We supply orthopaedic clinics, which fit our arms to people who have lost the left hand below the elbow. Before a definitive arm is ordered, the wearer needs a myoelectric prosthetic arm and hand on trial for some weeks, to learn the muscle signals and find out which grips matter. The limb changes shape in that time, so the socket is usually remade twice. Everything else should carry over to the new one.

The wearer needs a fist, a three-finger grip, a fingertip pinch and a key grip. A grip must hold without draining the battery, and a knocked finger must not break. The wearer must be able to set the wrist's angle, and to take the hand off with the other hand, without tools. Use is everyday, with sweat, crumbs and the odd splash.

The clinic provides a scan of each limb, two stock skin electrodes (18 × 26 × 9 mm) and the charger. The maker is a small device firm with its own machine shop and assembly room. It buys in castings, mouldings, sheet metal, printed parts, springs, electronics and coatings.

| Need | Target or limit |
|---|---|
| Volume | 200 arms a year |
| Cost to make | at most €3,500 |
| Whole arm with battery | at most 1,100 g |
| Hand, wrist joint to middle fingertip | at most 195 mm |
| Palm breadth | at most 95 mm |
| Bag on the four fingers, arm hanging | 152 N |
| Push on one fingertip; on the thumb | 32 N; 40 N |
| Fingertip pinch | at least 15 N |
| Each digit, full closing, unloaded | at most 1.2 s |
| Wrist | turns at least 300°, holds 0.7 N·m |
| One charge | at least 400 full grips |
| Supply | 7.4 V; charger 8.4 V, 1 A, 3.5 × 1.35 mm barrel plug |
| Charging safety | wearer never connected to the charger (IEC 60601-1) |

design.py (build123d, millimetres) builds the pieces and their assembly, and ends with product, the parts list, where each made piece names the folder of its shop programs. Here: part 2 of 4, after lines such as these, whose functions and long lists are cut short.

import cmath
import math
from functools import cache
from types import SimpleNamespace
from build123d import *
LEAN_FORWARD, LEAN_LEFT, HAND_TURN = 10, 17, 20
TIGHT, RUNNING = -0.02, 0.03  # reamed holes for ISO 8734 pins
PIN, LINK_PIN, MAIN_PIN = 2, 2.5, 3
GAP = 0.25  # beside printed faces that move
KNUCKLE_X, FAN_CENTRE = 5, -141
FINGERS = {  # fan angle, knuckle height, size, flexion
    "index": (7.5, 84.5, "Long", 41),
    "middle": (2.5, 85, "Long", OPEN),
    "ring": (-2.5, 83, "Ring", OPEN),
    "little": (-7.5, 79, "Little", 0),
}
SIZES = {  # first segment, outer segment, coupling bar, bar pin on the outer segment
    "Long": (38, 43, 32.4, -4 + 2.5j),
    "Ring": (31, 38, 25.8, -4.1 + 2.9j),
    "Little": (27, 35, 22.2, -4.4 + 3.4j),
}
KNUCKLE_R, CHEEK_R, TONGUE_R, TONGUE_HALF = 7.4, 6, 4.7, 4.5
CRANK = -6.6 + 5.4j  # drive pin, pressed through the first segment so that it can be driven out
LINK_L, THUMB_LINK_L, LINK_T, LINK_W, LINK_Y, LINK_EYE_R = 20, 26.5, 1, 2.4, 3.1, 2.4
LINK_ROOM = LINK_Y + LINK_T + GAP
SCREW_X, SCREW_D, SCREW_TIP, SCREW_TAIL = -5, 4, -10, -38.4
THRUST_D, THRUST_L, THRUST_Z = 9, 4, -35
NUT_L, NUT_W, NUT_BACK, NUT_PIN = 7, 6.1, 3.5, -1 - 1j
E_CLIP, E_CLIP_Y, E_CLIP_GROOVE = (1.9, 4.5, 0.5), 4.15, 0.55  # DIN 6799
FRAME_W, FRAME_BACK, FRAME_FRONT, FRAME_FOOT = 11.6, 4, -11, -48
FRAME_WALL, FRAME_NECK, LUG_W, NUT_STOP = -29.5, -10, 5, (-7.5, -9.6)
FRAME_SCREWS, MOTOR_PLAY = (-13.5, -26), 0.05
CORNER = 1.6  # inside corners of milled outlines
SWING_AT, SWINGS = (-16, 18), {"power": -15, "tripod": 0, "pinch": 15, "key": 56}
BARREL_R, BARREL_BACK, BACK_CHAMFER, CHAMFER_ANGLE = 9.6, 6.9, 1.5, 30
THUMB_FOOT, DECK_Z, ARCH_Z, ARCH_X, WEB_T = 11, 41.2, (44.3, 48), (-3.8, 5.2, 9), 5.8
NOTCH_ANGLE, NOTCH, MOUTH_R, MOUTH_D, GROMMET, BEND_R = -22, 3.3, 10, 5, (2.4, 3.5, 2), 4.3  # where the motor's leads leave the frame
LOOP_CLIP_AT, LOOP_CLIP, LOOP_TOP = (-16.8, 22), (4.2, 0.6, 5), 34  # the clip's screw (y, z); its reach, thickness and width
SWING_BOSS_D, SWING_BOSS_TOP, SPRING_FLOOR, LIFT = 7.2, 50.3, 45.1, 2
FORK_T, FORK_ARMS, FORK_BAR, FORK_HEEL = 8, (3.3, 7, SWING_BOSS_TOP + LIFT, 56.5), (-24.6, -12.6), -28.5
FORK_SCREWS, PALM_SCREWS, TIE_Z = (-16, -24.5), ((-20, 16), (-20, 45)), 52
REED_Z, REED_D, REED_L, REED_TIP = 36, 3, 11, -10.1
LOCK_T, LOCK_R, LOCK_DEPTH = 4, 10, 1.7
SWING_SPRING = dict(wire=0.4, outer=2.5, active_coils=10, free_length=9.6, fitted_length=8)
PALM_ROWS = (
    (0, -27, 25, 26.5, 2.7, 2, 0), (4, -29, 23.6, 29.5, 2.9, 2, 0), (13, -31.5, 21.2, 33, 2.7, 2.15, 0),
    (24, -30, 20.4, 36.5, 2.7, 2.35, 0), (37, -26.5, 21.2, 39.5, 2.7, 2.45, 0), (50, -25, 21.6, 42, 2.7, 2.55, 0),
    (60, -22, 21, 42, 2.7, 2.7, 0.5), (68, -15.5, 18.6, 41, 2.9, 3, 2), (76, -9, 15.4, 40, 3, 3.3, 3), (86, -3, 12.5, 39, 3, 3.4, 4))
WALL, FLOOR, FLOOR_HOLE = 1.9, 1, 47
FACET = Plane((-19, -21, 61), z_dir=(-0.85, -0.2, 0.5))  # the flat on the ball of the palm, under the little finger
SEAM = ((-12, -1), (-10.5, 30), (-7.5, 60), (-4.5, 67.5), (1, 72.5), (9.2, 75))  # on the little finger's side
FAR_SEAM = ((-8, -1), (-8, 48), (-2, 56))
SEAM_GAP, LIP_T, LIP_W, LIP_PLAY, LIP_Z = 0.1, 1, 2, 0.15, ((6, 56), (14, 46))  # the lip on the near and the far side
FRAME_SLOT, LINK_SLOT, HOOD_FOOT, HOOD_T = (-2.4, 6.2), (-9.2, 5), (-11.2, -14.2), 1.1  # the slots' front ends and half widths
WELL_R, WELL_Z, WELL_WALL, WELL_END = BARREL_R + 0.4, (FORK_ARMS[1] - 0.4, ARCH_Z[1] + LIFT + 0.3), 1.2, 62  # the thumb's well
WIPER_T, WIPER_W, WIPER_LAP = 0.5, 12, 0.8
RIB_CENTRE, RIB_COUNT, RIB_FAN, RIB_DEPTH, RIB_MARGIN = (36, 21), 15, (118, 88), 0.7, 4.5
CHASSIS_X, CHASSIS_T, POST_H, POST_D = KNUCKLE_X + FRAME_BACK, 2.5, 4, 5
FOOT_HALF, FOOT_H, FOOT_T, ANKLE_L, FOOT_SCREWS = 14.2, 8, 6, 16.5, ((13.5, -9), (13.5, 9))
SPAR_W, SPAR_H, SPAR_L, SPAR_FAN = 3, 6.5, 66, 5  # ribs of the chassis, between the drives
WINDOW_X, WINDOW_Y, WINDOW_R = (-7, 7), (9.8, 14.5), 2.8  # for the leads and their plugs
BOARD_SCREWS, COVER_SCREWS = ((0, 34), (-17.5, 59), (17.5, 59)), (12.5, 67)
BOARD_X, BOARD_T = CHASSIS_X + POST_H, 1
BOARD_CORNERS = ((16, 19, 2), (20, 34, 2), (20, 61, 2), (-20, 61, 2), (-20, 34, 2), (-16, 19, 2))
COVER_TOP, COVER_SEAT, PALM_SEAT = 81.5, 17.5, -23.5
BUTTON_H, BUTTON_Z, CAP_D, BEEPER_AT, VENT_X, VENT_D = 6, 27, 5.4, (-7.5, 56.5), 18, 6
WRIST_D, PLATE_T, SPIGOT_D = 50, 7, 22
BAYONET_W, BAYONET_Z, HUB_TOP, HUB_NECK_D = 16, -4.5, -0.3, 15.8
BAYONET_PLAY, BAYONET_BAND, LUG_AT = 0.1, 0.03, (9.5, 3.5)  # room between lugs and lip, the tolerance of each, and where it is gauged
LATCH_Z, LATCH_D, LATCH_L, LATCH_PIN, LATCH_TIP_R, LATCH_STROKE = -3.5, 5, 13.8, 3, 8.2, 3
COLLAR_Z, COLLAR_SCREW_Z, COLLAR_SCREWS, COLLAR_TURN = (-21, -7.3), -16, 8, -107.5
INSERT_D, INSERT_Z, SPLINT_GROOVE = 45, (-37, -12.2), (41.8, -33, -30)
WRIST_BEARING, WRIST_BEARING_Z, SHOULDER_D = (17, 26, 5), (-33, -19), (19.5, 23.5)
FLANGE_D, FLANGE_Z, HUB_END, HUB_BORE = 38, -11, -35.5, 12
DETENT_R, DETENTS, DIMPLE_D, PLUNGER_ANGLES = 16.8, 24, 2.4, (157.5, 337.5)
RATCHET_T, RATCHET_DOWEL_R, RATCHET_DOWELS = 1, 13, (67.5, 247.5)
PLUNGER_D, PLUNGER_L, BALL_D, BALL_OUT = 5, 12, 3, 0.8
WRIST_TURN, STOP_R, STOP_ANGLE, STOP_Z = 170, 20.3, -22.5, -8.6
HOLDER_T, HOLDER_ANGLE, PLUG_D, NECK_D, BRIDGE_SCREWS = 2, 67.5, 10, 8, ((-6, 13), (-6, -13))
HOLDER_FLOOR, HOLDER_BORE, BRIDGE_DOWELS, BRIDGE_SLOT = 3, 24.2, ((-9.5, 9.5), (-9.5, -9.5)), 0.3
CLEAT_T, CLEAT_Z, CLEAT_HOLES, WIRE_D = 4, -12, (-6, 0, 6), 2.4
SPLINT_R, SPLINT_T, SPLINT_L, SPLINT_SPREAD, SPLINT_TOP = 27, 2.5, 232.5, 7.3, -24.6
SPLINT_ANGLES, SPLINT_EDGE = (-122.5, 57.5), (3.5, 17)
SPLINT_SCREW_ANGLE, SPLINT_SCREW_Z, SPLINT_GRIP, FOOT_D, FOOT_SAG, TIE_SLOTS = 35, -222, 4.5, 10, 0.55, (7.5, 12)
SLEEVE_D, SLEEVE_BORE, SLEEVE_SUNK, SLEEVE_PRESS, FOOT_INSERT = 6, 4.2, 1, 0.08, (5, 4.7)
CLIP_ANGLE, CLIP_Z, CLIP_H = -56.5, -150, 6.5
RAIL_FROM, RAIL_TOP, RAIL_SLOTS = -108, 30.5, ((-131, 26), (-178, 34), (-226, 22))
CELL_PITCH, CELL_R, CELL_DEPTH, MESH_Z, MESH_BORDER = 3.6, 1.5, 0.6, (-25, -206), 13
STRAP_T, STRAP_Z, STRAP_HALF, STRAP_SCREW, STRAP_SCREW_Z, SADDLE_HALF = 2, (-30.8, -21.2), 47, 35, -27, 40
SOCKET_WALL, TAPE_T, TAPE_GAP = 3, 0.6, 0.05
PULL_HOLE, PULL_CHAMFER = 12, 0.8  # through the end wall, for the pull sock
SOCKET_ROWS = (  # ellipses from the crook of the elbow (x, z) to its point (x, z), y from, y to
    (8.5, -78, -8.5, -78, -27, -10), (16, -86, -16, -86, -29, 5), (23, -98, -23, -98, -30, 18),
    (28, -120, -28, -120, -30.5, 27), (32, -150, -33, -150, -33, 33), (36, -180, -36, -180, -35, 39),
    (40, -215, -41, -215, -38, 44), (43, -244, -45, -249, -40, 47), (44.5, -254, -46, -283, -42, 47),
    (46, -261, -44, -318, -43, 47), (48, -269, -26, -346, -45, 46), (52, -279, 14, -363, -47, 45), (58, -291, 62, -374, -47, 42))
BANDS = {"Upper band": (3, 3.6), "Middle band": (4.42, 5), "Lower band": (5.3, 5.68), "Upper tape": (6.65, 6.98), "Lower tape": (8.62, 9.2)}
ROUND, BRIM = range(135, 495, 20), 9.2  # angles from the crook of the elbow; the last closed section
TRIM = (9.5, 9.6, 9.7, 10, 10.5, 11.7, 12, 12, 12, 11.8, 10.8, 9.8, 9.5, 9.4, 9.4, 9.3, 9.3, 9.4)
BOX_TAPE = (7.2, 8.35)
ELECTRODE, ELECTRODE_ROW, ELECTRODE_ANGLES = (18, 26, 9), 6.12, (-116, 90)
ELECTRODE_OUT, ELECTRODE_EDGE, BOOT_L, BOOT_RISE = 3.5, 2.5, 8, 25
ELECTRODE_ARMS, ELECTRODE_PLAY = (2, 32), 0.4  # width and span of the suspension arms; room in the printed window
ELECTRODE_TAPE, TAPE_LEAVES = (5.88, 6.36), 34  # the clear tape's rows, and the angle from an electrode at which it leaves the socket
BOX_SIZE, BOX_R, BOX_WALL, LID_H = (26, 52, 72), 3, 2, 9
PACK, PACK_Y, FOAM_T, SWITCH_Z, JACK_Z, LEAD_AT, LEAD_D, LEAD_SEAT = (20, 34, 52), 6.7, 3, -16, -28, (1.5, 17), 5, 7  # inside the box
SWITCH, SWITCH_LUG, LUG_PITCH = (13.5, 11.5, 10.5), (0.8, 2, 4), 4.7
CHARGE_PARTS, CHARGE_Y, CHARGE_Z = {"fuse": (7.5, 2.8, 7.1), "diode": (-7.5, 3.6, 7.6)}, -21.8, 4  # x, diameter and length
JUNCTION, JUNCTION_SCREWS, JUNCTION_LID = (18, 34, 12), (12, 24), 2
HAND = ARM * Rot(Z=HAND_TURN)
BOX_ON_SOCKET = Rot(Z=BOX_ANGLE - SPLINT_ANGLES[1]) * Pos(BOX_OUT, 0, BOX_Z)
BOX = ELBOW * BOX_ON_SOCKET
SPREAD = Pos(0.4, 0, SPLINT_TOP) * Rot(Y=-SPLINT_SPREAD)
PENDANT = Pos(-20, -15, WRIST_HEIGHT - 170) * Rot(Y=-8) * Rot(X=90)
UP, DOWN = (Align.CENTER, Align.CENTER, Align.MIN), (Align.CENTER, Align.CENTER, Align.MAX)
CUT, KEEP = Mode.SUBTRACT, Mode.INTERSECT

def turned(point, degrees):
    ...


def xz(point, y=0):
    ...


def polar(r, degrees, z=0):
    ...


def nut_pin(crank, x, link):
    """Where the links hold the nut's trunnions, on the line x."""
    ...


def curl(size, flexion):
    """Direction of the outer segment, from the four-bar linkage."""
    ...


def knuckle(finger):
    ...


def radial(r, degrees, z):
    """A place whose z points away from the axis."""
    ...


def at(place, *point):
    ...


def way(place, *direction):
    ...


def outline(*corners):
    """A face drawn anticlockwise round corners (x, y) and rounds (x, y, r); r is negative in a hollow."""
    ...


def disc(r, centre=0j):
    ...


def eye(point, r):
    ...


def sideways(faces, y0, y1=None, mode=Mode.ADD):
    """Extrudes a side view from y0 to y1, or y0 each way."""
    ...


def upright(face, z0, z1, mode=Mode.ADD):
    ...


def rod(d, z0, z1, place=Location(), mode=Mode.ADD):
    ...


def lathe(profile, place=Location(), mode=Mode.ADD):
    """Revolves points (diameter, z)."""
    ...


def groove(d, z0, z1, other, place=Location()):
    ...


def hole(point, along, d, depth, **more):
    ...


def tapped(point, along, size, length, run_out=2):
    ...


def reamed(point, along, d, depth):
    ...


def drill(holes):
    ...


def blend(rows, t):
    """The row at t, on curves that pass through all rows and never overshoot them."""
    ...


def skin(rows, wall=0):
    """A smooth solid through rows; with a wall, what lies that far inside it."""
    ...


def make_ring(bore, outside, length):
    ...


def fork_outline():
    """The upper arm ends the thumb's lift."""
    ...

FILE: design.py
def make_loop_clip():
    (reach, t, width), r = LOOP_CLIP, GROMMET[0] / 2
    with BuildPart() as part:
        sideways([outline((-width / 2, 0), (reach, 0), (reach, 2 * t), (-width / 2, 2 * t)), disc(r + t, complex(reach, r + t))], width / 2)
        sideways(disc(r, complex(reach, r + t)), width, mode=CUT)
        rod(2.2, 0, 2 * t, mode=CUT)
    return part.part


TIE_L = CHASSIS_X - SWING_AT[0] - FORK_T / 2


def make_thumb_tie():
    """Closes the grip's force between fork and chassis"""
    with BuildPart() as part:
        add(make_hexagon_nut(2.5, 4, TIE_L))
        rod(2.5, -6, TIE_L - 7)
    return part.part


def make_plunger():
    with BuildPart() as part:
        d, inside = PLUNGER_D, BALL_D + 0.1
        lathe([(BALL_D - 0.2, 0), (d - 0.8, 0), (d, -0.4), (d, 0.4 - PLUNGER_L), (d - 0.8, -PLUNGER_L), (0, -PLUNGER_L), (0, -7), (inside, -7), (inside, -0.1), (BALL_D - 0.2, -0.1)])
        with Locations((0, 0, -PLUNGER_L)):
            Box(d, 0.8, 0.9, align=UP, mode=CUT)
    return part.part


def make_plunger_ball():
    with BuildPart() as part:
        with Locations((0, 0, BALL_OUT - BALL_D / 2)):
            Sphere(BALL_D / 2)
    return part.part


# ---------------------------------------------------------------- Palm
def chassis_outline():
    tops = [(*at(knuckle(f), 0, 0, FRAME_SCREWS[0])[1:], 4) for f in ("index", "middle", "ring", "little")]
    return outline((-FOOT_HALF, 0), (FOOT_HALF, 0), (FOOT_HALF + 12.2, 24, -10), (25, 48, 4), *tops, (-25, 48, 4), (-FOOT_HALF - 12.2, 24, -10))


def chassis_window(x, inset=0):
    return outline(*((x, y, WINDOW_R - inset) for y in WINDOW_Y))


def chassis_windows():
    return [chassis_window(x) for x in WINDOW_X]


def spar_x(side, y):
    return side * (y - FAN_CENTRE) * math.tan(math.radians(SPAR_FAN))


def spar_outline(side):
    return outline(*((spar_x(side, y) + s * SPAR_W / 2, y) for s, y in ((-1, 0), (1, 0), (1, SPAR_L), (-1, SPAR_L))))


CHASSIS_SCREWS = [*(at(knuckle(f), 0, 0, z)[1:] for f in FINGERS for z in FRAME_SCREWS), (0, TIE_Z)]
CHASSIS_POSTS = [*BOARD_SCREWS, (0, COVER_SCREWS[1])]
CHASSIS_HOLES = [*(hole((x, y, CHASSIS_T), (0, 0, -1), 2.7, 4.5, countersink=5.6) for x, y in CHASSIS_SCREWS),
                 *(tapped((x, y, POST_H), (0, 0, -1), 2, 5) for x, y in BOARD_SCREWS), *(tapped((0, y, POST_H), (0, 0, -1), 2.5, 5) for y in COVER_SCREWS),
                 *(tapped((y, 0, x - CHASSIS_X), (0, 1, 0), 3, FOOT_T + 1) for x, y in FOOT_SCREWS)]


def make_chassis():
    with BuildPart() as part:
        extrude(chassis_outline(), amount=FOOT_H)
        with Locations((0, FOOT_T, POST_H), (0, ANKLE_L, CHASSIS_T)):
            Box(80, 80, FOOT_H, align=(Align.CENTER, Align.MIN, Align.MIN), mode=CUT)
        for side in (-1, 1):
            upright(spar_outline(side), -SPAR_H, 0)
        with Locations(*CHASSIS_POSTS):
            Cylinder(POST_D / 2, POST_H, align=UP)
        for window in chassis_windows():
            extrude(window, amount=POST_H, mode=CUT)
        drill(CHASSIS_HOLES)
    return part.part


def make_window_grommet():
    with BuildPart() as part:
        upright(chassis_window(0, 0.05), 0, POST_H)
        upright(chassis_window(0, 0.45), 0, POST_H, CUT)
    return part.part


def make_control_board():
    with BuildPart() as part:
        extrude(outline(*BOARD_CORNERS), amount=BOARD_T)
        with Locations(*BOARD_SCREWS):
            Hole(1.1)
    return part.part


def make_grip_button():
    with BuildPart() as part:
        Box(6, 6, 3.5, align=UP)
        rod(3.5, 0, BUTTON_H)
    return part.part


def knuckle_rooms(wall):
    """What the closing fingers sweep, and a wall more."""
    side = outline((-40, -14.5 - wall), (-11, -11, 2.6 + wall), (-4, -9.8 - wall), eye(0j, KNUCKLE_R + 0.6 + wall), (9 + wall, 20), (-40, 20))
    spans = {"index": (-10.5 - wall, 20), "middle": (-10.5 - wall, 11 + wall), "ring": (-10.5 - wall, 10 + wall), "little": (-20, 10 + wall)}
    return [knuckle(f) * Solid.extrude(Plane.XZ.offset(-y0) * side, (0, y1 - y0, 0)) for f, (y0, y1) in spans.items()]


def shell_screws():
    """Place of each screw's head, and the length of its boss."""
    return [*((radial(COVER_SEAT, 0, z), COVER_SEAT - BOARD_X) for z in COVER_SCREWS),
            *((Pos(0, SWING_AT[1] + y) * radial(-PALM_SEAT, 180, z), SWING_AT[0] - FORK_T / 2 - PALM_SEAT) for y, z in PALM_SCREWS)]


@cache
def hand_shell():
    with BuildPart() as room:
        add(skin(PALM_ROWS, WALL))
        split(bisect_by=Plane.XY.offset(FLOOR))
        split(bisect_by=FACET.offset(-WALL), keep=Keep.BOTTOM)
        for swept in knuckle_rooms(1.3):
            add(swept, mode=CUT)
        for place, length in shell_screws():
            rod(7.6, -length, 9, place, CUT)
    with BuildPart() as part:
        add(skin(PALM_ROWS))
        split(bisect_by=FACET, keep=Keep.BOTTOM)
        for swept in knuckle_rooms(0):
            add(swept, mode=CUT)
        add(room.part, mode=CUT)
        rod(FLOOR_HOLE - 1.5, -1, FLOOR + 0.2, mode=CUT)
        for place, length in shell_screws():
            lathe([(0, -length - 1), (2.7, -length - 1), (2.7, -1.45), (5.8, 0.1), (5.8, 10), (0, 10)], place, CUT)
    return part.part


@cache
def cover_zone(gap):
    near = [(x + gap, z - gap) for x, z in SEAM]
    under_deck, little = (near[-1][0], near[2][1]), at(knuckle("little"), 0, -FRAME_SLOT[1] - 2, FRAME_NECK)[1]
    far = [*((x + gap, z - gap) for x, z in FAR_SEAM), under_deck]
    with BuildPart() as zone:
        for seam, span in ((near, (-50, little)), ([*near[:3], under_deck], (little, 0)), (far, (0, 50))):
            sideways(outline((40, -1), (40, 95), (seam[-1][0], 95), *seam[::-1]), *span)
    return zone.part


def deck_slot(finger):
    """Passes the drive's frame and its links; the fingers come out toward the back, with the chassis."""
    for front, half in (FRAME_SLOT, LINK_SLOT):
        extrude(knuckle(finger) * outline((front, -half), (FRAME_BACK + 0.3, -half), (FRAME_BACK + 0.3, half), (front, half)), amount=-20, mode=CUT)


def screw_hood():
    """Covers a lead screw and its nut as far as the frame; the closed finger's cheeks pass beside it"""
    (x, z), inside, under = HOOD_FOOT, LINK_SLOT[0], NUT_STOP[1] + 0.3
    with BuildPart() as part:
        sideways(outline((x, z), (inside, z), (inside, under + HOOD_T), (inside - 0.2, under, HOOD_T)), LINK_ROOM - GAP)
        sideways(outline((inside, under), (NUT_STOP[0] - GAP, under), (NUT_STOP[0] - GAP, under + HOOD_T), (inside, under + HOOD_T)), LINK_Y - GAP)
    return part.part


def thumb_window(wall=0):
    """What the thumb sweeps between the power grip and the key grip, and a wall more."""
    return outline((0, 0, WELL_R + wall), *(eye(turned(-40, -SWINGS[grip]), WELL_R + wall) for grip in ("key", "power")))


def thumb_well():
    """Walls, floor and roof from the window's edges to the thumb's barrel, which fills the well's open back"""
    low, high = WELL_Z[0] - WELL_WALL, WELL_Z[1] + WELL_WALL
    slot = lambda r, y=0: outline((0, y, r + GAP), (2 * WELL_R, y, r + GAP))
    with BuildPart() as part:
        upright(thumb_window(WELL_WALL), low, high)
        upright(outline((0, 0), eye(turned(50, WELL_END), 0), (-50, 50), (-50, -50), (0, -50)), low, high, KEEP)
        add(Pos(*SWING_AT).inverse() * skin(PALM_ROWS, WALL / 2), mode=KEEP)
        # Ways for the fork, the lock plate, the swing boss and the reed switch
        extrude(Plane.YZ * Face(fork_outline().outer_wire().offset_2d(GAP)), amount=FORK_T / 2 + GAP, both=True, mode=CUT)
        with Locations((0, -LOCK_R, WELL_Z[0])):
            Box(BARREL_R, LOCK_R, THUMB_FOOT + LIFT + 0.3 - WELL_Z[0], align=UP, mode=CUT)
        upright(slot(SWING_BOSS_D / 2), low, high, CUT)
        sideways(slot(REED_D / 2, REED_Z), FORK_BAR[1], 0, CUT)
    return part.part


def make_palm_shell():
    shell, zone, hood, well = hand_shell(), cover_zone(-SEAM_GAP / 2), screw_hood(), thumb_well()
    with BuildPart() as part:
        add(shell)
        add(zone, mode=CUT)
        for finger in FINGERS:
            deck_slot(finger)
            add(knuckle(finger) * hood)
        add(Pos(*SWING_AT) * well)
        upright(Pos(*SWING_AT) * thumb_window(), *WELL_Z, CUT)
        # Room for the corners of the fork's arms
        rod(FORK_T * 1.48, FORK_ARMS[0] - 0.3, FORK_ARMS[1], Pos(*SWING_AT), CUT)
        with Locations((*SWING_AT, FORK_ARMS[2])):
            Box(FORK_T + 2 * GAP, FORK_T + 2 * GAP, FORK_ARMS[3] - FORK_ARMS[2] + GAP, align=UP, mode=CUT)
    return part.part


def make_thumb_wiper():
    """Stuck in the well, it lies on the barrel and shuts the gap by which the thumb goes in"""
    low, high, edge = WELL_Z[0] + 0.1, WELL_Z[1] - 0.1, WIPER_W - WIPER_LAP
    with BuildPart() as part:
        extrude(Plane.YZ * outline((-WIPER_LAP, low), (edge - 4.5, low), (edge, low + 10), (edge, high), (-WIPER_LAP, high)), amount=-WIPER_T)
    return part.part


def cover_lip(seam, heights, side):
    """Laps inside the palm shell, which it locates, and shuts the seam"""
    edge = [(x0 + (x1 - x0) * (z - z0) / (z1 - z0), z) for (x0, z0), (x1, z1) in zip(seam, seam[1:])
            for z in sorted({*heights, z1}) if z0 < z <= z1 and heights[0] <= z <= heights[1]]
    strip = lambda a, b: outline(*((x + b, z) for x, z in edge), *((x + a, z) for x, z in edge[::-1]))
    with BuildPart() as rebate:
        sideways(strip(-LIP_W, 2 * LIP_PLAY), 50)
        add(skin(PALM_ROWS, WALL + LIP_PLAY), mode=CUT)
    with BuildPart() as part:
        sideways(strip(-LIP_W, LIP_W), *sorted((0, side * 50)))
        add(skin(PALM_ROWS, WALL - 0.4), mode=KEEP)
        add(skin(PALM_ROWS, WALL + LIP_PLAY + LIP_T), mode=CUT)
        add(rebate.part, mode=CUT)
    return part.part


def make_back_cover():
    shell, zone, vent = hand_shell(), cover_zone(SEAM_GAP / 2), Pos(VENT_X, *BEEPER_AT) * Rot(Y=90)
    lips = [cover_lip(*lip) for lip in zip((SEAM, FAR_SEAM), LIP_Z, (-1, 1))]
    with BuildPart() as grooves:
        with BuildSketch(Plane.XZ):
            with Locations(RIB_CENTRE), PolarLocations(0, RIB_COUNT, *RIB_FAN):
                add(outline((4, -0.2), (65, -1), (65, 1), (4, 0.2)))
            add(outline((SEAM[0][0] + RIB_MARGIN, 2), (40, 2), (40, 70.5), (6, 70.5), (SEAM[2][0] + RIB_MARGIN, 61)), mode=KEEP)
        extrude(amount=50, both=True)
        add(skin(PALM_ROWS, RIB_DEPTH), mode=CUT)
    with BuildPart() as part:
        add(shell)
        add(zone, mode=KEEP)
        split(bisect_by=Plane.XY.offset(COVER_TOP), keep=Keep.BOTTOM)
        deck_slot("little")
        add(grooves.part, mode=CUT)
        add(lips)
        rod(CAP_D - 0.4, 0, 9, radial(BOARD_X + BOARD_T, 0, BUTTON_Z), CUT)  # for the grip button's cap
        rod(VENT_D + 1, 0, 1.7, vent)
        rod(2, 0, 9, vent, CUT)  # lets the beeper be heard through its membrane
    return part.part


def make_button_cap():
    with BuildPart() as part:
        lathe([(3.6, -2), (CAP_D, -2), (CAP_D, 0.5), (CAP_D - 1, 0.9), (0, 0.9), (0, 0), (3.6, 0)])
    return part.part


# ---------------------------------------------------------------- Wrist
PLATE_OUTSIDE = [(WRIST_D - 0.6, -PLATE_T), (WRIST_D, 0.3 - PLATE_T), (WRIST_D, 0)]
PLATE_INSIDE = [(SPIGOT_D + 0.6, 0), (SPIGOT_D, -0.3), (SPIGOT_D, BAYONET_Z)]
PLATE_GROOVE = (WRIST_D - 0.8, -2, -1.4)
PLATE_HOLES = [*(hole((x, y, -PLATE_T), (0, 0, 1), 3.2, PLATE_T + 2, countersink=6.9) for x, y in (*FOOT_SCREWS, *((SWING_AT[0], SWING_AT[1] + y) for y in FORK_SCREWS))),
               tapped((WRIST_D / 2, 0, LATCH_Z), (-1, 0, 0), LATCH_D, 18.5, 3), *(tapped((x, y, 0), (0, 0, -1), 2.5, PLATE_T + 1) for x, y in BRIDGE_SCREWS),
               *(reamed((x, y, 0), (0, 0, -1), PIN + TIGHT, 4) for x, y in BRIDGE_DOWELS)]


def bayonet_mouth():
    """The hub's head goes in here and is turned a quarter, over the lip."""
    x = BAYONET_W / 2 + 0.1
    mouth = (disc(SPIGOT_D / 2 + 0.3) & outline((-x, -SPIGOT_D), (x, -SPIGOT_D), (x, SPIGOT_D), (-x, SPIGOT_D))).face()
    return mouth.fillet_2d(CORNER, mouth.vertices())


def make_wrist_plate():
    with BuildPart() as part:
        lathe([(0, -PLATE_T), *PLATE_OUTSIDE, *PLATE_INSIDE, (0, BAYONET_Z)], Rot(Z=90))
        groove(*PLATE_GROOVE, WRIST_D + 1)
        upright(bayonet_mouth(), -PLATE_T, BAYONET_Z + 0.2, CUT)
        drill(PLATE_HOLES)
    return part.part


BEARING_TOP = WRIST_BEARING_Z[1] + WRIST_BEARING[2]
HUB_SHAFT = [(WRIST_BEARING[0] - 0.6, HUB_END), (WRIST_BEARING[0], HUB_END + 0.4), (WRIST_BEARING[0], BEARING_TOP), (SHOULDER_D[0], BEARING_TOP), (SHOULDER_D[0], FLANGE_Z),
             (FLANGE_D, FLANGE_Z), (FLANGE_D, -PLATE_T)]  # seat for two 6803
HUB_SPIGOT = [(SPIGOT_D - 1, HUB_TOP), (SPIGOT_D - 0.04, HUB_TOP - 0.5), (SPIGOT_D - 0.04, -PLATE_T)]
HUB_NECK = (HUB_NECK_D, -PLATE_T, BAYONET_Z + BAYONET_PLAY)
HUB_GROOVE = (16.2, WRIST_BEARING_Z[0] - 1.1, WRIST_BEARING_Z[0])  # DIN 471
HUB_HOLES = [*(reamed(polar(RATCHET_DOWEL_R, a, FLANGE_Z), (0, 0, 1), PIN + TIGHT, 6) for a in RATCHET_DOWELS),
             reamed(polar(FLANGE_D / 2, STOP_ANGLE, STOP_Z), polar(-1, STOP_ANGLE), PIN + TIGHT, 15)]
NOTCH_W, NOTCH_R, NOTCH_FLOOR = LATCH_PIN + 0.04, LATCH_TIP_R + 0.4, LATCH_Z - LATCH_PIN / 2 - 0.2


def make_wrist_hub():
    with BuildPart() as part:
        lathe([(HUB_BORE, HUB_END), *HUB_SHAFT, *HUB_SPIGOT[::-1], (HUB_BORE, HUB_TOP)], Rot(Z=97))
        groove(*HUB_GROOVE, 18)
        groove(*HUB_NECK, SPIGOT_D + 1)
        for turn in (Rot(Z=0), Rot(Z=180)):  # flats of the bayonet, and a notch for the latch in each lug
            upright(turn * outline((-12, BAYONET_W / 2), (12, BAYONET_W / 2), (12, 12), (-12, 12)), BAYONET_Z, 0, CUT)
            upright(turn * outline((NOTCH_R, 0, NOTCH_W / 2), (SPIGOT_D, 0, NOTCH_W / 2)), NOTCH_FLOOR, 0, CUT)
        drill(HUB_HOLES)
    return part.part


RATCHET_HOLES = [*(polar(DETENT_R, 360 * k / DETENTS, DIMPLE_D) for k in range(DETENTS)),
                 *(polar(RATCHET_DOWEL_R, a, PIN + 0.15) for a in RATCHET_DOWELS), (0, 0, SHOULDER_D[0] + 0.2)]


def make_ratchet_ring():
    """The hardened track of the wrist's two balls"""
    with BuildPart() as part:
        rod(FLANGE_D, 0, RATCHET_T)
        for x, y, d in RATCHET_HOLES:
            rod(d, 0, RATCHET_T, Pos(x, y), CUT)
    return part.part


SPACER = (SHOULDER_D[1], WRIST_BEARING[1] - 0.1, WRIST_BEARING_Z[1] - WRIST_BEARING_Z[0] - WRIST_BEARING[2])


def make_bearing_spacer():
    return make_ring(*SPACER)


STOP_PINS = [HAND_TURN - COLLAR_TURN + STOP_ANGLE + s * (WRIST_TURN + math.degrees(math.asin(PIN / STOP_R))) for s in (-1, 1)]
STRAP_SCREWS = [a + 90 + s * STRAP_SCREW for a in SPLINT_ANGLES for s in (-1, 1)]
INSERT_OUTSIDE = [(INSERT_D - 0.8, INSERT_Z[0]), (INSERT_D - 0.04, INSERT_Z[0] + 0.4), (INSERT_D - 0.04, INSERT_Z[1])]
INSERT_INSIDE = [(WRIST_BEARING[1] + 1, INSERT_Z[0]), (WRIST_BEARING[1], INSERT_Z[0] + 0.8), (WRIST_BEARING[1], BEARING_TOP), (SHOULDER_D[1], BEARING_TOP), (SHOULDER_D[1], INSERT_Z[1])]
INSERT_HOLES = [*(tapped(polar(DETENT_R, a, INSERT_Z[1]), (0, 0, -1), PLUNGER_D, PLUNGER_L + 1, 14) for a in PLUNGER_ANGLES),
                *(tapped(polar(DETENT_R, HOLDER_ANGLE + a, INSERT_Z[0]), (0, 0, 1), 3, 7) for a in (0, 180)),
                *(reamed(polar(STOP_R, a, INSERT_Z[1]), (0, 0, -1), PIN + TIGHT, 9) for a in STOP_PINS),
                *(tapped(polar(INSERT_D / 2, a, COLLAR_SCREW_Z), polar(-1, a), 2, 4.2, 1.5) for a in range(0, 360, 360 // COLLAR_SCREWS)),
                *(tapped(polar(INSERT_D / 2, a - COLLAR_TURN, STRAP_SCREW_Z), polar(-1, a - COLLAR_TURN), 2.5, 6, 1.5) for a in STRAP_SCREWS)]


def make_coupling_insert():
    with BuildPart() as part:
        lathe(INSERT_OUTSIDE + INSERT_INSIDE[::-1], Rot(Z=20))
        groove(*SPLINT_GROOVE, INSERT_D + 1)
        drill(INSERT_HOLES)
    return part.part


COLLAR_OUTSIDE = [(WRIST_D - 0.6, COLLAR_Z[1]), (WRIST_D, COLLAR_Z[1] - 0.3), (WRIST_D, COLLAR_Z[0])]
COLLAR_INSIDE = [(INSERT_D + 0.8, COLLAR_Z[1]), (INSERT_D, COLLAR_Z[1] - 0.4), (INSERT_D, COLLAR_Z[0])]
COLLAR_HOLES = [hole(polar(WRIST_D / 2, a, COLLAR_SCREW_Z), polar(-1, a), 2.2, 4, countersink=4.5) for a in range(0, 360, 360 // COLLAR_SCREWS)]


def make_wrist_collar():
    with BuildPart() as part:
        lathe(COLLAR_OUTSIDE + COLLAR_INSIDE[::-1], Rot(Z=200))
        drill(COLLAR_HOLES)
    return part.part


HOLDER_H = HOLDER_T + WRIST_BEARING_Z[0] - INSERT_Z[0]
HOLDER_OUTSIDE = [(WRIST_BEARING[1] - 0.45, HOLDER_H), (WRIST_BEARING[1] - 0.04, HOLDER_H - 0.3), (WRIST_BEARING[1] - 0.04, HOLDER_T), (INSERT_D - 2, HOLDER_T), (INSERT_D - 2, 0)]
HOLDER_INSIDE = [(HOLDER_BORE, HOLDER_H), (HOLDER_BORE, HOLDER_FLOOR)]
HOLDER_HOLES = [hole((x, 0, 0), (0, 0, 1), 3.4, HOLDER_T + 2) for x in (-DETENT_R, DETENT_R)]

def make_plug_holder():
    """Its spigot keeps the bearings in and centres the plug on their axis"""
    with BuildPart() as part:
        lathe([*HOLDER_OUTSIDE, (PLUG_D, 0), (PLUG_D, HOLDER_FLOOR), *HOLDER_INSIDE[::-1]], Rot(Z=90))
        drill(HOLDER_HOLES)
    return part.part


def make_coaxial_plug():
    with BuildPart() as part:
        lathe([(0, -6), (15, -6), (15, 0), (PLUG_D, 0), (PLUG_D, 7.2), (6, 7.2), (6, 22), (5, 23), (0, 23)])
    return part.part


def make_coaxial_socket():
    """Its sprung bands give 0.15 each way"""
    with BuildPart() as part:
        d = HUB_BORE - 0.4
        lathe([(6.3, -30.5), (d - 2, -30.5), (d, -29), (d, 0), (NECK_D, 0), (NECK_D, 4.4), (0, 4.4), (0, -15.5), (6.3, -15.5)])
    return part.part


def bridge_outline():
    return outline((0, 0, 7.5), (*BRIDGE_SCREWS[0], 3.5), *((x, y, 2.2) for x, y in BRIDGE_DOWELS), (*BRIDGE_SCREWS[1], 3.5))


BRIDGE_HOLES = [(x, y, 2.9) for x, y in BRIDGE_SCREWS]
BRIDGE_SEATS = [reamed((x, y, HOLDER_T), (0, 0, -1), d + RUNNING, HOLDER_T + 4) for x, y, d in ((0, 0, NECK_D), (*BRIDGE_DOWELS[0], PIN))]


def bridge_slot():
    """The first dowel places the bridge; the second, in a slot that points at the first, only keeps it from turning."""
    x, y = BRIDGE_DOWELS[1]
    return outline(*((x, y + s * BRIDGE_SLOT, (PIN + RUNNING) / 2) for s in (-1, 1)))


def make_socket_bridge():
    with BuildPart() as part:
        extrude(bridge_outline(), amount=HOLDER_T)
        for x, y, d in BRIDGE_HOLES:
            rod(d, 0, HOLDER_T, Pos(x, y), CUT)
        drill(BRIDGE_SEATS)
        extrude(bridge_slot(), amount=HOLDER_T, mode=CUT)
    return part.part


def make_lead_cleat():
    with BuildPart() as part:
        low = CLEAT_Z - CLEAT_T
        sideways(outline((-21, 0), (-21, -CLEAT_T), (-12.5, -CLEAT_T), (-10.5, low + 2, 2), (4, low), (4, CLEAT_Z), (-6.5, CLEAT_Z + 2, -2), (-8.5, 0)), 9)
        rod(INSERT_D - 2, low, 0, mode=KEEP)
        rod(3.4, -CLEAT_T, 0, Pos(-DETENT_R, 0), CUT)
        for y in CLEAT_HOLES:
            rod(WIRE_D + 0.3, low, CLEAT_Z, Pos(0, y), CUT)
    return part.part


def make_sealed_ring(bore, outside, width):
    """A ball bearing's outer ring with its seals."""
    race, lip = outside - 0.32 * (outside - bore), bore + 0.32 * (outside - bore) + 0.1
    with BuildPart() as part:
        lathe([(race, 0), (outside, 0), (outside, width), (race, width), (race, width - 0.3), (lip, width - 0.3), (lip, 0.3), (race, 0.3)])
    return part.part


def make_inner_ring(bore, outside, width):
    return make_ring(bore, bore + 0.32 * (outside - bore), width)


def make_shaft_circlip():
    r = HUB_GROOVE[0] / 2
    with BuildPart() as part:
        with BuildSketch():
            with Locations((-0.4, 0)):
                Circle(r + 1.9)
            with Locations((r + 1.65, -2.3), (r + 1.65, 2.3)):  # lugs
                Circle(1.9)
                Circle(0.85, mode=CUT)
            Circle(r, mode=CUT)
            Rectangle(2 * r, 1, align=(Align.MIN, Align.CENTER), mode=CUT)
        extrude(amount=1)
    return part.part


def make_wrist_latch():
    with BuildPart() as part:
        add(make_hexagon_nut(PIN + 0.06, 5.5, 1.5))
        lathe([(LATCH_PIN + 0.04, -LATCH_L), (LATCH_D, -LATCH_L), (LATCH_D, 0), (PIN + 0.06, 0), (PIN + 0.06, -3), (LATCH_PIN + 0.04, -3)])
    return part.part


def make_wrist_latch_pin():
    tip, shoulder = LATCH_TIP_R - WRIST_D / 2, -3 - LATCH_STROKE
    with BuildPart() as part:
        lathe([(0, tip), (LATCH_PIN - 0.8, tip), (LATCH_PIN, tip + 0.4), (LATCH_PIN, shoulder), (PIN, shoulder), (PIN, 1.5), (4, 1.5), (4.8, 4), (4.8, 9), (3.4, 10.3), (0, 10.5)])
    return part.part


# ---------------------------------------------------------------- Forearm
def splint_edge(z):
    return SPLINT_EDGE[0] - (SPLINT_EDGE[1] - SPLINT_EDGE[0]) * z / SPLINT_L


def honeycomb():
    """Places of the cells: inside the border, and clear of the rail."""
    step, places = CELL_PITCH * math.sin(math.pi / 3), []
    for row in range(int((MESH_Z[0] - MESH_Z[1]) / step) + 1):
        z = MESH_Z[0] - row * step
        most, least = math.degrees(math.acos(splint_edge(z) / SPLINT_R)) - MESH_BORDER, min(2 * (RAIL_FROM + 4 - z), 26)
        angles = [math.degrees((k + row % 2 / 2) * CELL_PITCH / SPLINT_R) for k in range(-12, 12)]
        places += [radial(SPLINT_R - CELL_DEPTH, a, z) for a in angles if least <= abs(a) <= most]
    return places


def make_splint():
    inner, wrist, seat = SPLINT_R - SPLINT_T, SPREAD.inverse(), INSERT_D + 2 * STRAP_T
    end = 3 - SPLINT_L
    with BuildPart() as part:
        rod(2 * SPLINT_R, end, 5, Rot(Z=180))
        rail = lambda z, top, half: Pos(0, 0, z) * outline((20, -half - 3), (top - 1.5, 1.5 - half, 1.5), (top - 1.5, half - 1.5, 1.5), (20, half + 3))
        loft([rail(RAIL_FROM, SPLINT_R - 0.6, 4), rail(RAIL_FROM - 10, RAIL_TOP, 6), rail(end, RAIL_TOP, 6)], ruled=True)
        rod(2 * inner, end, 5, Rot(Z=180), CUT)
        lathe([(seat - 1, STRAP_Z[0]), (seat + 4, STRAP_Z[0]), (seat + 4, -15), (seat - 1, -15)], wrist * Rot(Z=180))
        rod(seat, STRAP_Z[0] - 1, 0, wrist * Rot(Z=180), CUT)
        # A saddle on the coupling insert, whose rib takes pull and bending off the screws
        r, rib, z0, z1 = INSERT_D / 2, SPLINT_GROOVE[0] / 2 + 0.1, SPLINT_GROOVE[1] + 0.05, SPLINT_GROOVE[2] - 0.05
        saddle = outline((r, INSERT_Z[0]), (SPLINT_R, INSERT_Z[0]), (SPLINT_R - 1.5, STRAP_Z[1]), (r, STRAP_Z[1]), (r, z1), (rib, z1), (rib, z0), (r, z0))
        revolve(wrist * Rot(Z=-SADDLE_HALF) * (Plane.XZ * saddle), Axis.Z.located(wrist), 2 * SADDLE_HALF)
        rod(70, STRAP_Z[1], 0, wrist, CUT)
        sideways(outline((splint_edge(end) + 6, end + 5.5, 6), (40, end - 0.5), (40, 6), (20, 6), (18, 1.2), (13.6, -3.4, 3), (9, -6, -1.5),
                         (SPLINT_EDGE[0] + 2.5, -10, 2)), 30, mode=KEEP)
        with BuildSketch(Plane.YZ.offset(14)):
            for z, length in RAIL_SLOTS:
                with Locations((0, z)):
                    SlotOverall(length, 4.5, rotation=90)
            with Locations((-13, -5), (13, -5)), GridLocations(4.6, 2.4, 2, 2):  # vents
                SlotOverall(3.6, 1.2)
            with Locations((0, -4)):
                Circle(1)
        extrude(amount=18, mode=CUT)
        for s in (-1, 1):
            rod(2.7, -1, 6, wrist * radial(seat / 2, s * (90 - STRAP_SCREW), STRAP_SCREW_Z), CUT)
            rod(5, 2, 6, wrist * radial(seat / 2, s * (90 - STRAP_SCREW), STRAP_SCREW_Z), CUT)
            foot = radial(inner - FOOT_SAG, s * SPLINT_SCREW_ANGLE, SPLINT_SCREW_Z)
            rod(FOOT_D - 1, 0, SPLINT_GRIP, foot)  # its flat inner face bears on the socket's boss
            rod(SLEEVE_D, 0, SPLINT_GRIP, foot, CUT)
            with BuildSketch(Plane(foot)):
                with Locations(*((-up, 0) for up in TIE_SLOTS)):
                    SlotOverall(5, 1.3, rotation=90)
            extrude(amount=SPLINT_GRIP, mode=CUT)
        cell = Solid.extrude(outline(*(polar(CELL_R, 60 * k)[:2] for k in range(6))), (0, 0, 1))
        add([place * cell for place in honeycomb()], mode=CUT)
    return part.part


SLEEVE_PROFILE = [(SLEEVE_D - 0.3, -SLEEVE_SUNK), (SLEEVE_D + SLEEVE_PRESS, 0.2 - SLEEVE_SUNK), (SLEEVE_D + SLEEVE_PRESS, SPLINT_GRIP)]


def make_splint_sleeve():
    """A hollow dowel through the splint into the socket's boss. It stands on the insert, so that the screw's pull closes through metal"""
    with BuildPart() as part:
        lathe([(SLEEVE_BORE, -SLEEVE_SUNK), *SLEEVE_PROFILE, (SLEEVE_BORE, SPLINT_GRIP)])
    return part.part


STRAP_HOLES = [hole(polar(INSERT_D / 2 + STRAP_T, a, STRAP_SCREW_Z), polar(-1, a), 2.7, 4) for a in (-STRAP_SCREW, STRAP_SCREW)]


def make_splint_strap():
    with BuildPart() as part:
        r, (z0, z1) = INSERT_D / 2, STRAP_Z
        revolve(Rot(Z=-STRAP_HALF) * (Plane.XZ * outline((r, z0), (r + STRAP_T, z0), (r + STRAP_T, z1), (r, z1))), Axis.Z, 2 * STRAP_HALF)
        drill(STRAP_HOLES)
    return part.part


def make_lead_guide():
    with BuildPart() as part:
        sideways(outline((-9, 2.8, 1.2), (8, 2.8, 1.2), (7, 4, 1.2), (-7.5, 5.4, 2.5)), 4.5)
        fillet(part.edges().filter_by(Plane.XZ), 0.8)
        rod(4.7, 0, 2)
        lathe([(0, 0), (2.7, 0), (2.7, 4), (5.2, 4), (5.2, 9), (0, 9)], mode=CUT)
        sideways(disc(1.3, -6.5 + 4.7j), 5, mode=CUT)
    return part.part


def socket_point(t, degrees, out=0):
    """A point of the socket's section t, measured round from the crook of the elbow."""
    x0, z0, x1, z1, y0, y1 = blend(SOCKET_ROWS, t)
    half, ray = Vector(x0 - x1, 0, z0 - z1) / 2, turned(1, degrees)
    return Vector(x0 + x1, y0 + y1, z0 + z1) / 2 + half * (1 + out / half.length) * ray.real + Vector(0, (y1 - y0) / 2 + out, 0) * ray.imag


def hoop(points):
    return Wire([Edge.make_spline(points, periodic=True, parameters=list(range(len(points) + 1)))])


def socket_section(t, out):
    return hoop([socket_point(t, a, out) for a in ROUND])


def brim_section(share, out, beyond=0):
    """From the last closed section (share 0) to the trim line (share 1)."""
    places = [(BRIM + share * (trim - BRIM), a) for a, trim in zip(ROUND, TRIM)]
    return hoop([socket_point(t, a, out) + (socket_point(t, a) - socket_point(t - 0.1, a)).normalized() * beyond for t, a in places])


def sleeve(section, t0, t1, inside, outside, bevel=0):
    """A wall between two lofts through sections t0 to t1; with a bevel, it runs on to the trim line."""
    count = max(round(3 * (t1 - t0)), 3)
    rims = [[section(t0 + (t1 - t0) * k / count, out) for k in range(count + 1)] for out in (outside, inside)]
    shells, ends = [Shell.make_loft(side) for side in rims], [Face(rims[0][k], [rims[1][k]]) for k in ((0,) if bevel else (0, -1))]
    if bevel:
        brims = [[brim_section(k / 6, out) for k in range(7)] for out in (outside, inside)]
        edge = [brims[0][-1], brim_section(1, outside - bevel, bevel), brim_section(1, inside + bevel, bevel), brims[1][-1]]
        shells += [*map(Shell.make_loft, brims), Shell.make_loft(edge, ruled=True)]
    return Solid(Shell([*(face for shell in shells for face in shell.faces()), *ends])).fix()


def electrode_place(angle):
    centre = socket_point(ELECTRODE_ROW, angle)
    around = socket_point(ELECTRODE_ROW, angle + 1) - socket_point(ELECTRODE_ROW, angle - 1)
    along = socket_point(ELECTRODE_ROW - 0.3, angle) - socket_point(ELECTRODE_ROW + 0.3, angle)
    return Plane(centre, x_dir=around, z_dir=around.cross(along)).location


SPLINT_FEET = [Rot(Z=a) * SPREAD * radial(SPLINT_R - SPLINT_T - FOOT_SAG, s * SPLINT_SCREW_ANGLE, SPLINT_SCREW_Z) for a in (180, 0) for s in (-1, 1)]
SOCKET_TIP = Pos(0, sum(SOCKET_ROWS[0][4:]) / 2, SOCKET_ROWS[0][1])


def make_socket():
    wall = sleeve(socket_section, 0, BRIM, -SOCKET_WALL, 0, bevel=0.9)
    with BuildPart() as end:
        add(Solid.make_loft([socket_section(t, -SOCKET_WALL / 2) for t in (0, 0.3, 0.6)]))
        split(bisect_by=Plane(SOCKET_TIP).offset(-SOCKET_WALL))
    with BuildPart() as part:
        for place in SPLINT_FEET:
            rod(FOOT_D, -14, 0, place)
        add(Solid.make_loft([socket_section(t, -SOCKET_WALL / 2) for t in (6.3, 6.7, 7, 7.3, 7.6)]), mode=CUT)
        add(wall)
        add(end.part)
        lathe([(0, 1), (PULL_HOLE, 1), (PULL_HOLE, PULL_CHAMFER - SOCKET_WALL), (PULL_HOLE + 2 * PULL_CHAMFER, -SOCKET_WALL),
               (PULL_HOLE + 2 * PULL_CHAMFER, -3 * SOCKET_WALL), (0, -3 * SOCKET_WALL)], SOCKET_TIP, CUT)
        for place in SPLINT_FEET:
            rod(SLEEVE_D, -SLEEVE_SUNK, 0, place, CUT)
            rod(FOOT_INSERT[0], -SLEEVE_SUNK - FOOT_INSERT[1] - 0.4, 0, place, CUT)
        with Locations(BOX_ON_SOCKET * Pos(-BOX_SIZE[0] / 2, 0, 6)):  # seat of the battery box
            Box(3.6, 16, 24, align=(Align.MAX, Align.CENTER, Align.CENTER))
        for place in map(electrode_place, ELECTRODE_ANGLES):
            with BuildSketch(Plane(place)):
                RectangleRounded(ELECTRODE[0] + ELECTRODE_PLAY, ELECTRODE[1] + ELECTRODE_PLAY, 5)
            extrude(amount=8, both=True, mode=CUT)
            with Locations(place * Pos(0, 0, -2)):
                Box(*(size + ELECTRODE_PLAY for size in ELECTRODE_ARMS), 4, align=UP, mode=CUT)
    return part.part


def make_band(name):
    with BuildPart() as part:
        add(sleeve(socket_section, *BANDS[name], TAPE_GAP, TAPE_GAP + TAPE_T))
        if name == "Upper tape":
            for place in SPLINT_FEET:
                rod(FOOT_D + 0.2, -12, 1, place, CUT)
    return part.part


def box_tape_section(t, out):
    """Round the socket and over the battery box."""
    arc = [socket_point(t, a, out) for a in range(-145, 96, 20)]
    a, b = socket_point(t, 0), socket_point(t, 180)
    x, y = BOX_SIZE[0] / 2 - BOX_R, BOX_SIZE[1] / 2 - BOX_R
    corners = [[Vector(at(BOX_ON_SOCKET * Pos(x, s * y), *polar(BOX_R + out, turn))) for turn in sorted((0, s * 30, s * 60))] for s in (-1, 1)]
    first, second = ([Vector(p.X, p.Y, a.Z + (b.Z - a.Z) * (p.X - a.X) / (b.X - a.X)) for p in corner] for corner in corners)
    return Wire([Edge.make_spline(arc, parameters=list(range(len(arc)))), Edge.make_line(arc[-1], first[0]), Edge.make_three_point_arc(*first),
                 Edge.make_line(first[2], second[0]), Edge.make_three_point_arc(*second), Edge.make_line(second[2], arc[0])])


def make_box_tape():
    with BuildPart() as part:
        add(sleeve(box_tape_section, *BOX_TAPE, TAPE_GAP, TAPE_GAP + TAPE_T))
        for place in SPLINT_FEET:
            rod(FOOT_D + 0.2, -12, 1, place, CUT)
    return part.part


def electrode_tape_section(t, out):
    """Round the socket and over the backs of both electrodes."""
    a, b, c = (socket_point(t, angle) for angle in (0, 90, 180))
    level, (first, second), edges = Plane(a, z_dir=(b - a).cross(c - a)), ELECTRODE_ANGLES, []
    for angle, following in ((first, second), (second, first + 360)):
        place = electrode_place(angle)
        for s in (-1, 1):
            corner = [complex(s * (ELECTRODE[0] / 2 - ELECTRODE_EDGE), ELECTRODE_OUT - ELECTRODE_EDGE) + turned((ELECTRODE_EDGE + out - TAPE_GAP) * 1j, -turn)
                      for turn in sorted((0, s * TAPE_LEAVES / 2, s * TAPE_LEAVES))]
            edges.append(Edge.make_three_point_arc(*(level.intersect(Axis(at(place, *xz(p)), way(place, 0, 1, 0))) for p in corner)))
        step = (following - angle - 2 * TAPE_LEAVES) / 10
        edges.append(Edge.make_spline([socket_point(t, angle + TAPE_LEAVES + k * step, out) for k in range(11)], parameters=list(range(11))))
    return Wire([part for edge, after in zip(edges, edges[1:] + edges[:1]) for part in (edge, Edge.make_line(edge @ 1, after @ 0))])


def make_electrode_tape():
    """The limb pushes each electrode outward with up to 9 N, which pulls this band with 8 N."""
    with BuildPart() as part:
        add(sleeve(electrode_tape_section, *ELECTRODE_TAPE, TAPE_GAP, TAPE_GAP + TAPE_T / 2))
    return part.part


def make_pull_sock():
    """The twisted end of the sock that draws the limb into the socket."""
    tip = SOCKET_ROWS[0]
    with BuildPart() as part:
        loft([Pos(0, y, z) * disc(r) for y, z, r in ((0, 0, tip[0]), (-8, 7, 9.5), (-14, 15, 7), (-21, 24, 3), (-25, 29, 1.6))])
        rod(PULL_HOLE, -SOCKET_WALL, 0)
        with Locations(Pos(0, -29, 19.5) * Rot(Y=90)):
            Torus(9, 1.3)
    return part.part


BOOT = Pos(0, ELECTRODE[1] / 2 - 1.8, 1) * Rot(X=BOOT_RISE - 90)


def make_electrode():
    width, length, thickness = ELECTRODE
    with BuildPart() as part:
        with BuildSketch(Plane.XY.offset(ELECTRODE_OUT - thickness)):
            RectangleRounded(width, length, 5)
        extrude(amount=thickness)
        fillet(part.edges().group_by(Axis.Z)[-1], ELECTRODE_EDGE)
        with Locations((0, 0, -2)):
            Box(*ELECTRODE_ARMS, 1.6, align=UP)  # suspension arms
        with Locations((0, 0, ELECTRODE_OUT - thickness)), GridLocations(0, 8, 1, 3):
            Box(12, 4, 0.5, align=DOWN)  # contacts
        lathe([(0, 0), (4.8, 0), (2.8, BOOT_L), (0, BOOT_L)], BOOT)  # boot of the lead
    return part.part


LID_Z, PACK_TOP = BOX_SIZE[2] / 2 - LID_H, BOX_WALL - BOX_SIZE[2] / 2 + PACK[2]
LID_SCREWS = [Pos(x, 3.5 + BOX_WALL - BOX_SIZE[1] / 2, LID_Z + 3) for x in (-7.5, 7.5)]
SWITCH_PLACE, JACK_PLACE = (Pos(0, -BOX_SIZE[1] / 2, z) * Rot(X=90) for z in (SWITCH_Z, JACK_Z))


def box_plan(inset):
    x, y = BOX_SIZE[0] / 2 - BOX_R, BOX_SIZE[1] / 2 - BOX_R
    return outline(*((a, b, BOX_R - inset) for a, b in ((x, -y), (x, y), (-x, y), (-x, -y))))


def make_battery_box():
    bottom = -BOX_SIZE[2] / 2
    with BuildPart() as part:
        upright(box_plan(0), bottom, LID_Z)
        fillet(part.edges().group_by(Axis.Z)[0], 2)
        upright(box_plan(BOX_WALL), bottom + BOX_WALL, LID_Z, CUT)
        for place in LID_SCREWS:
            with Locations(place * Pos(0, 0, -3)):
                Box(7.4, 7.4, 9, align=DOWN)
            rod(1.7, -11, 0, place, CUT)
        with Locations((0, PACK_Y - PACK[1] / 2 - 1.1, bottom + BOX_WALL)), GridLocations(PACK[0] - 2, 0, 2, 1):
            Box(4, 1.6, PACK[2] - 8, align=UP)  # ribs that hold the pack
        with Locations(SWITCH_PLACE):
            Box(SWITCH[0] - 0.08, SWITCH[1] - 0.08, 6, mode=CUT)
        rod(8.2, -3, 1, JACK_PLACE, CUT)
        for x, d, _ in CHARGE_PARTS.values():  # eyes for the charging lead's fuse and diode
            rod(d + 2.4, -2, 2, Pos(x, CHARGE_Y, CHARGE_Z))
            rod(d - 0.08, -2, 2, Pos(x, CHARGE_Y, CHARGE_Z), CUT)
    return part.part


def make_battery_lid():
    top = BOX_SIZE[2] / 2
    with BuildPart() as part:
        upright(box_plan(0), LID_Z, top)
        fillet(part.edges().group_by(Axis.Z)[-1], 2)
        chamfer(part.edges().group_by(Axis.Z)[0], 0.5)
        width, length = BOX_SIZE[0] - 2 * BOX_WALL - 0.3, BOX_SIZE[1] - 2 * BOX_WALL - 8
        with BuildSketch(Plane((0, 3.85, LID_Z))):
            RectangleRounded(width, length, 1.2)
        extrude(amount=-3)  # lip
        with Locations((0, 3.85, top - BOX_WALL)):
            Box(width - 3, length - 3, LID_H + 3, align=DOWN, mode=CUT)
        for place in LID_SCREWS:
            lathe([(0, -4), (2.4, -4), (2.4, 0), (4.6, 0), (4.6, 8), (0, 8)], place, CUT)
        with Locations((0, 5, LID_Z)), GridLocations(width - 2.5, 0, 2, 1):
            Box(2.5, 8, LID_Z - PACK_TOP - 0.5, align=DOWN)  # fingers that keep the pack down
        rod(LEAD_D + 3.5, -LEAD_SEAT, 4, LEAD_EXIT)  # seat of the lead
        split(bisect_by=Plane.XY.offset(top), keep=Keep.BOTTOM)
        rod(LEAD_D - 0.08, -8, 5, LEAD_EXIT, CUT)
    return part.part


LEAD_EXIT = Pos(*LEAD_AT, BOX_SIZE[2] / 2) * Rot(Z=-10) * Rot(Y=48)


def make_battery_pack():
    with BuildPart() as part:
        Box(*PACK, align=DOWN)
        fillet(part.edges().filter_by(Axis.Z), 2)
        with Locations((0, 3.5 - PACK[1] / 2)):
            Box(16, 5, 2, align=UP)  # its plug
    return part.part


def make_foam_pad():
    with BuildPart() as part:
        Box(FOAM_T, PACK[1] - 8, PACK[2] - 12, align=(Align.MAX, Align.CENTER, Align.CENTER))
    return part.part


def make_power_switch():
    with BuildPart() as part:
        Box(SWITCH[0] + 1.5, SWITCH[1] + 1.5, 1.5, align=UP)
        Box(*SWITCH, align=DOWN)
        sideways(outline((-5.5, 1), (5.5, 1), (5.5, 4), (0, 2.5), (-5.5, 2.2)), 3.5)
        with Locations((0, 0, -SWITCH[2])), GridLocations(LUG_PITCH, LUG_PITCH, 3, 2):
            Box(*SWITCH_LUG, align=DOWN)
    return part.part


def make_dust_cap():
    with BuildPart() as part:
        lathe([(0, -5), (3.2, -5), (4, -4), (4, 0), (8, 0), (8, 1), (7, 1.5), (0, 1.5)])
    return part.part


def make_panel_socket(bore):
    """A socket or gland with an M8 neck."""
    with BuildPart() as part:
        lathe([(0, -9), (bore, -9), (bore, 1.5), (10, 1.5), (10, 0), (8, 0), (8, -12), (0, -12)])
    return part.part


def junction_plan():
    x, y = JUNCTION[0] / 2 - 4, JUNCTION[1] / 2 - 4
    return outline((x, -y, 4), (x, y, 4), (-x, y, 4), (-x, -y, 4))


JUNCTION_ENDS = [Pos(0, s * JUNCTION[1] / 2, -JUNCTION_LID / 2) * Rot(X=-90 * s) for s in (1, -1)]
JUNCTION_SEAM = JUNCTION[2] / 2 - JUNCTION_LID


def make_junction_case():
    with BuildPart() as part:
        upright(junction_plan(), -JUNCTION[2] / 2, JUNCTION_SEAM)
        fillet(part.edges().group_by(Axis.Z)[0], 1)
        with Locations((0, 0, 1.4 - JUNCTION[2] / 2)):
            Box(JUNCTION[0] - 3, JUNCTION_SCREWS[1] - 5, JUNCTION[2], align=UP, mode=CUT)
        for place in JUNCTION_ENDS:
            rod(7.1, -9, 1, place, CUT)
        with Locations((0, 0, JUNCTION_SEAM)), GridLocations(*JUNCTION_SCREWS, 2, 2):
            Hole(0.85, 6)
    return part.part


def make_junction_lid():
    with BuildPart() as part:
        upright(junction_plan(), JUNCTION_SEAM, JUNCTION[2] / 2)
        fillet(part.edges().group_by(Axis.Z)[-1], 1)
        with GridLocations(*JUNCTION_SCREWS, 2, 2):
            Cylinder(1.2, JUNCTION[2], mode=CUT)
    return part.part


def make_junction_socket():
    with BuildPart() as part:
        lathe([(0, -7), (7, -7), (7, 0), (8, 0), (8, 2), (7, 2), (7, 7), (5, 7), (5, -2), (0, -2)])
    return part.part


def make_blue_plug():
    with BuildPart() as part:
        lathe([(0, -8), (5, -8), (5, 0), (9.5, 0), (11, 1.5), (11, 20), (9.5, 21.5), (0, 21.5)])
    return part.part


def lead_path():
    start, end = BOX * LEAD_EXIT, PENDANT * JUNCTION_ENDS[1]
    a, b, c, d = ((place * Pos(0, 0, z)).position for place, z in ((start, -LEAD_SEAT - 2.5), (start, 4), (end, 12), (end, -7)))
    return Wire([Edge.make_line(a, b), Edge.make_spline([b, c], [(b - a).normalized(), (d - c).normalized()]), Edge.make_line(c, d)])


def make_lead_sheath():
    """The stiff sheath of the battery's lead, on which the junction stands."""
    with BuildPart() as part:
        with BuildSketch(Plane(BOX * LEAD_EXIT).offset(-LEAD_SEAT - 2.5)):
            Circle(LEAD_D / 2)
            Circle(LEAD_D / 2 - 0.8, mode=CUT)
        sweep(path=lead_path())
    return part.part


def make_strain_relief():
    with BuildPart() as part:
        lathe([(LEAD_D + 0.05, -7), (7, -7), (7, 0), (10, 0), (10, 3), (9, 3), (9, 4), (10.5, 4), (10.5, 8), (7, 11), (LEAD_D + 0.05, 11)])
    return part.part


# ---------------------------------------------------------------- Standard parts
def make_pin(d, length):
    with BuildPart() as part:
        rod(d, 0, length)
        chamfer(part.edges().filter_by(GeomType.CIRCLE), d / 10)
    return part.part


def make_knurled_pin(d, length):
    with BuildPart() as part:
        add(make_pin(d, length))
        rod(d + 0.06, length - 2.1, length - 0.3)
    return part.part


def make_link_clip():
    groove_d, outside, thickness = E_CLIP
    with BuildPart() as part:
        add(make_ring(*E_CLIP))
        upright(outline((0, -0.4 * groove_d), (outside, -groove_d / 2), (outside, groove_d / 2), (0, 0.4 * groove_d)), 0, thickness, CUT)
    return part.part


def make_swing_spring():
    return make_ring(SWING_SPRING["outer"] - 2 * SWING_SPRING["wire"], SWING_SPRING["outer"], SWING_SPRING["fitted_length"])


def make_cable_tie(d):
    with BuildPart() as part:
        rod(d + 2, 0, 2.5)
        Box(d / 2 + 3, 3.5, 2.5, align=(Align.MIN, Align.CENTER, Align.MIN))
        rod(d, 0, 2.5, mode=CUT)
    return part.part


def make_cable_clip():
    with BuildPart() as part:
        sideways(outline((-3, 0), (3, 0), (0, CLIP_H, 3.5)), 3)
        sideways(disc(1.5, CLIP_H * 1j), 3, mode=CUT)
    return part.part


def make_screw(d, length, head):
    heads = {"sunk": [(d, -0.62 * d), (2.24 * d, 0)], "cap": [(d, 0), (1.9 * d, 0), (1.9 * d, d)],
             "button": [(d, 0), (1.9 * d, 0), (1.9 * d, 0.1 * d), (1.5 * d, 0.38 * d), (0.8 * d, 0.55 * d)],
             "pan": [(d, 0), (1.9 * d, 0), (1.9 * d, 0.48 * d), (1.3 * d, 0.8 * d)]}[head]
    top = heads[-1][1]
    with BuildPart() as part:
        lathe([(0, -length), (0.76 * d, -length), (d, 0.12 * d - length), *heads, (0, top)])
        with BuildSketch(Plane.XY.offset(top)):
            RegularPolygon(0.3 * d, 6)
        extrude(amount=-0.4 * d, mode=CUT)
    return part.part


def make_hexagon_nut(d, flats, height):
    with BuildPart() as part:
        with BuildSketch():
            RegularPolygon(flats / 2, 6, major_radius=False)
            Circle(d / 2, mode=CUT)
        extrude(amount=height)
    return part.part


# ---------------------------------------------------------------- The digits as posed
def posed_finger(name):
    _, _, size, flexion = FINGERS[name]
    place, crank, joint, tip = HAND * knuckle(name), turned(CRANK, flexion), turned(SIZES[size][0] * 1j, flexion), curl(size, flexion)
    pin, nth = nut_pin(crank, SCREW_X + NUT_PIN.real, LINK_L), [f for f in FINGERS if FINGERS[f][2] == size].index(name) + 1
    return SimpleNamespace(
        name=name, n=list(FINGERS).index(name) + 1, size=size, flexion=flexion, on="palm", place=place, crank=crank, pin=pin, joint=joint,
        bar_pin=joint + turned(SIZES[size][3], tip), screw=place * Pos(SCREW_X, 0), thrust=place * Pos(SCREW_X, 0, THRUST_Z),
        nut=place * Pos(xz(pin - NUT_PIN)), first=place * Rot(Y=-flexion), outer=place * Pos(xz(joint)) * Rot(Y=-tip),
        own=lambda piece: f"{size} {piece}-{nth}")
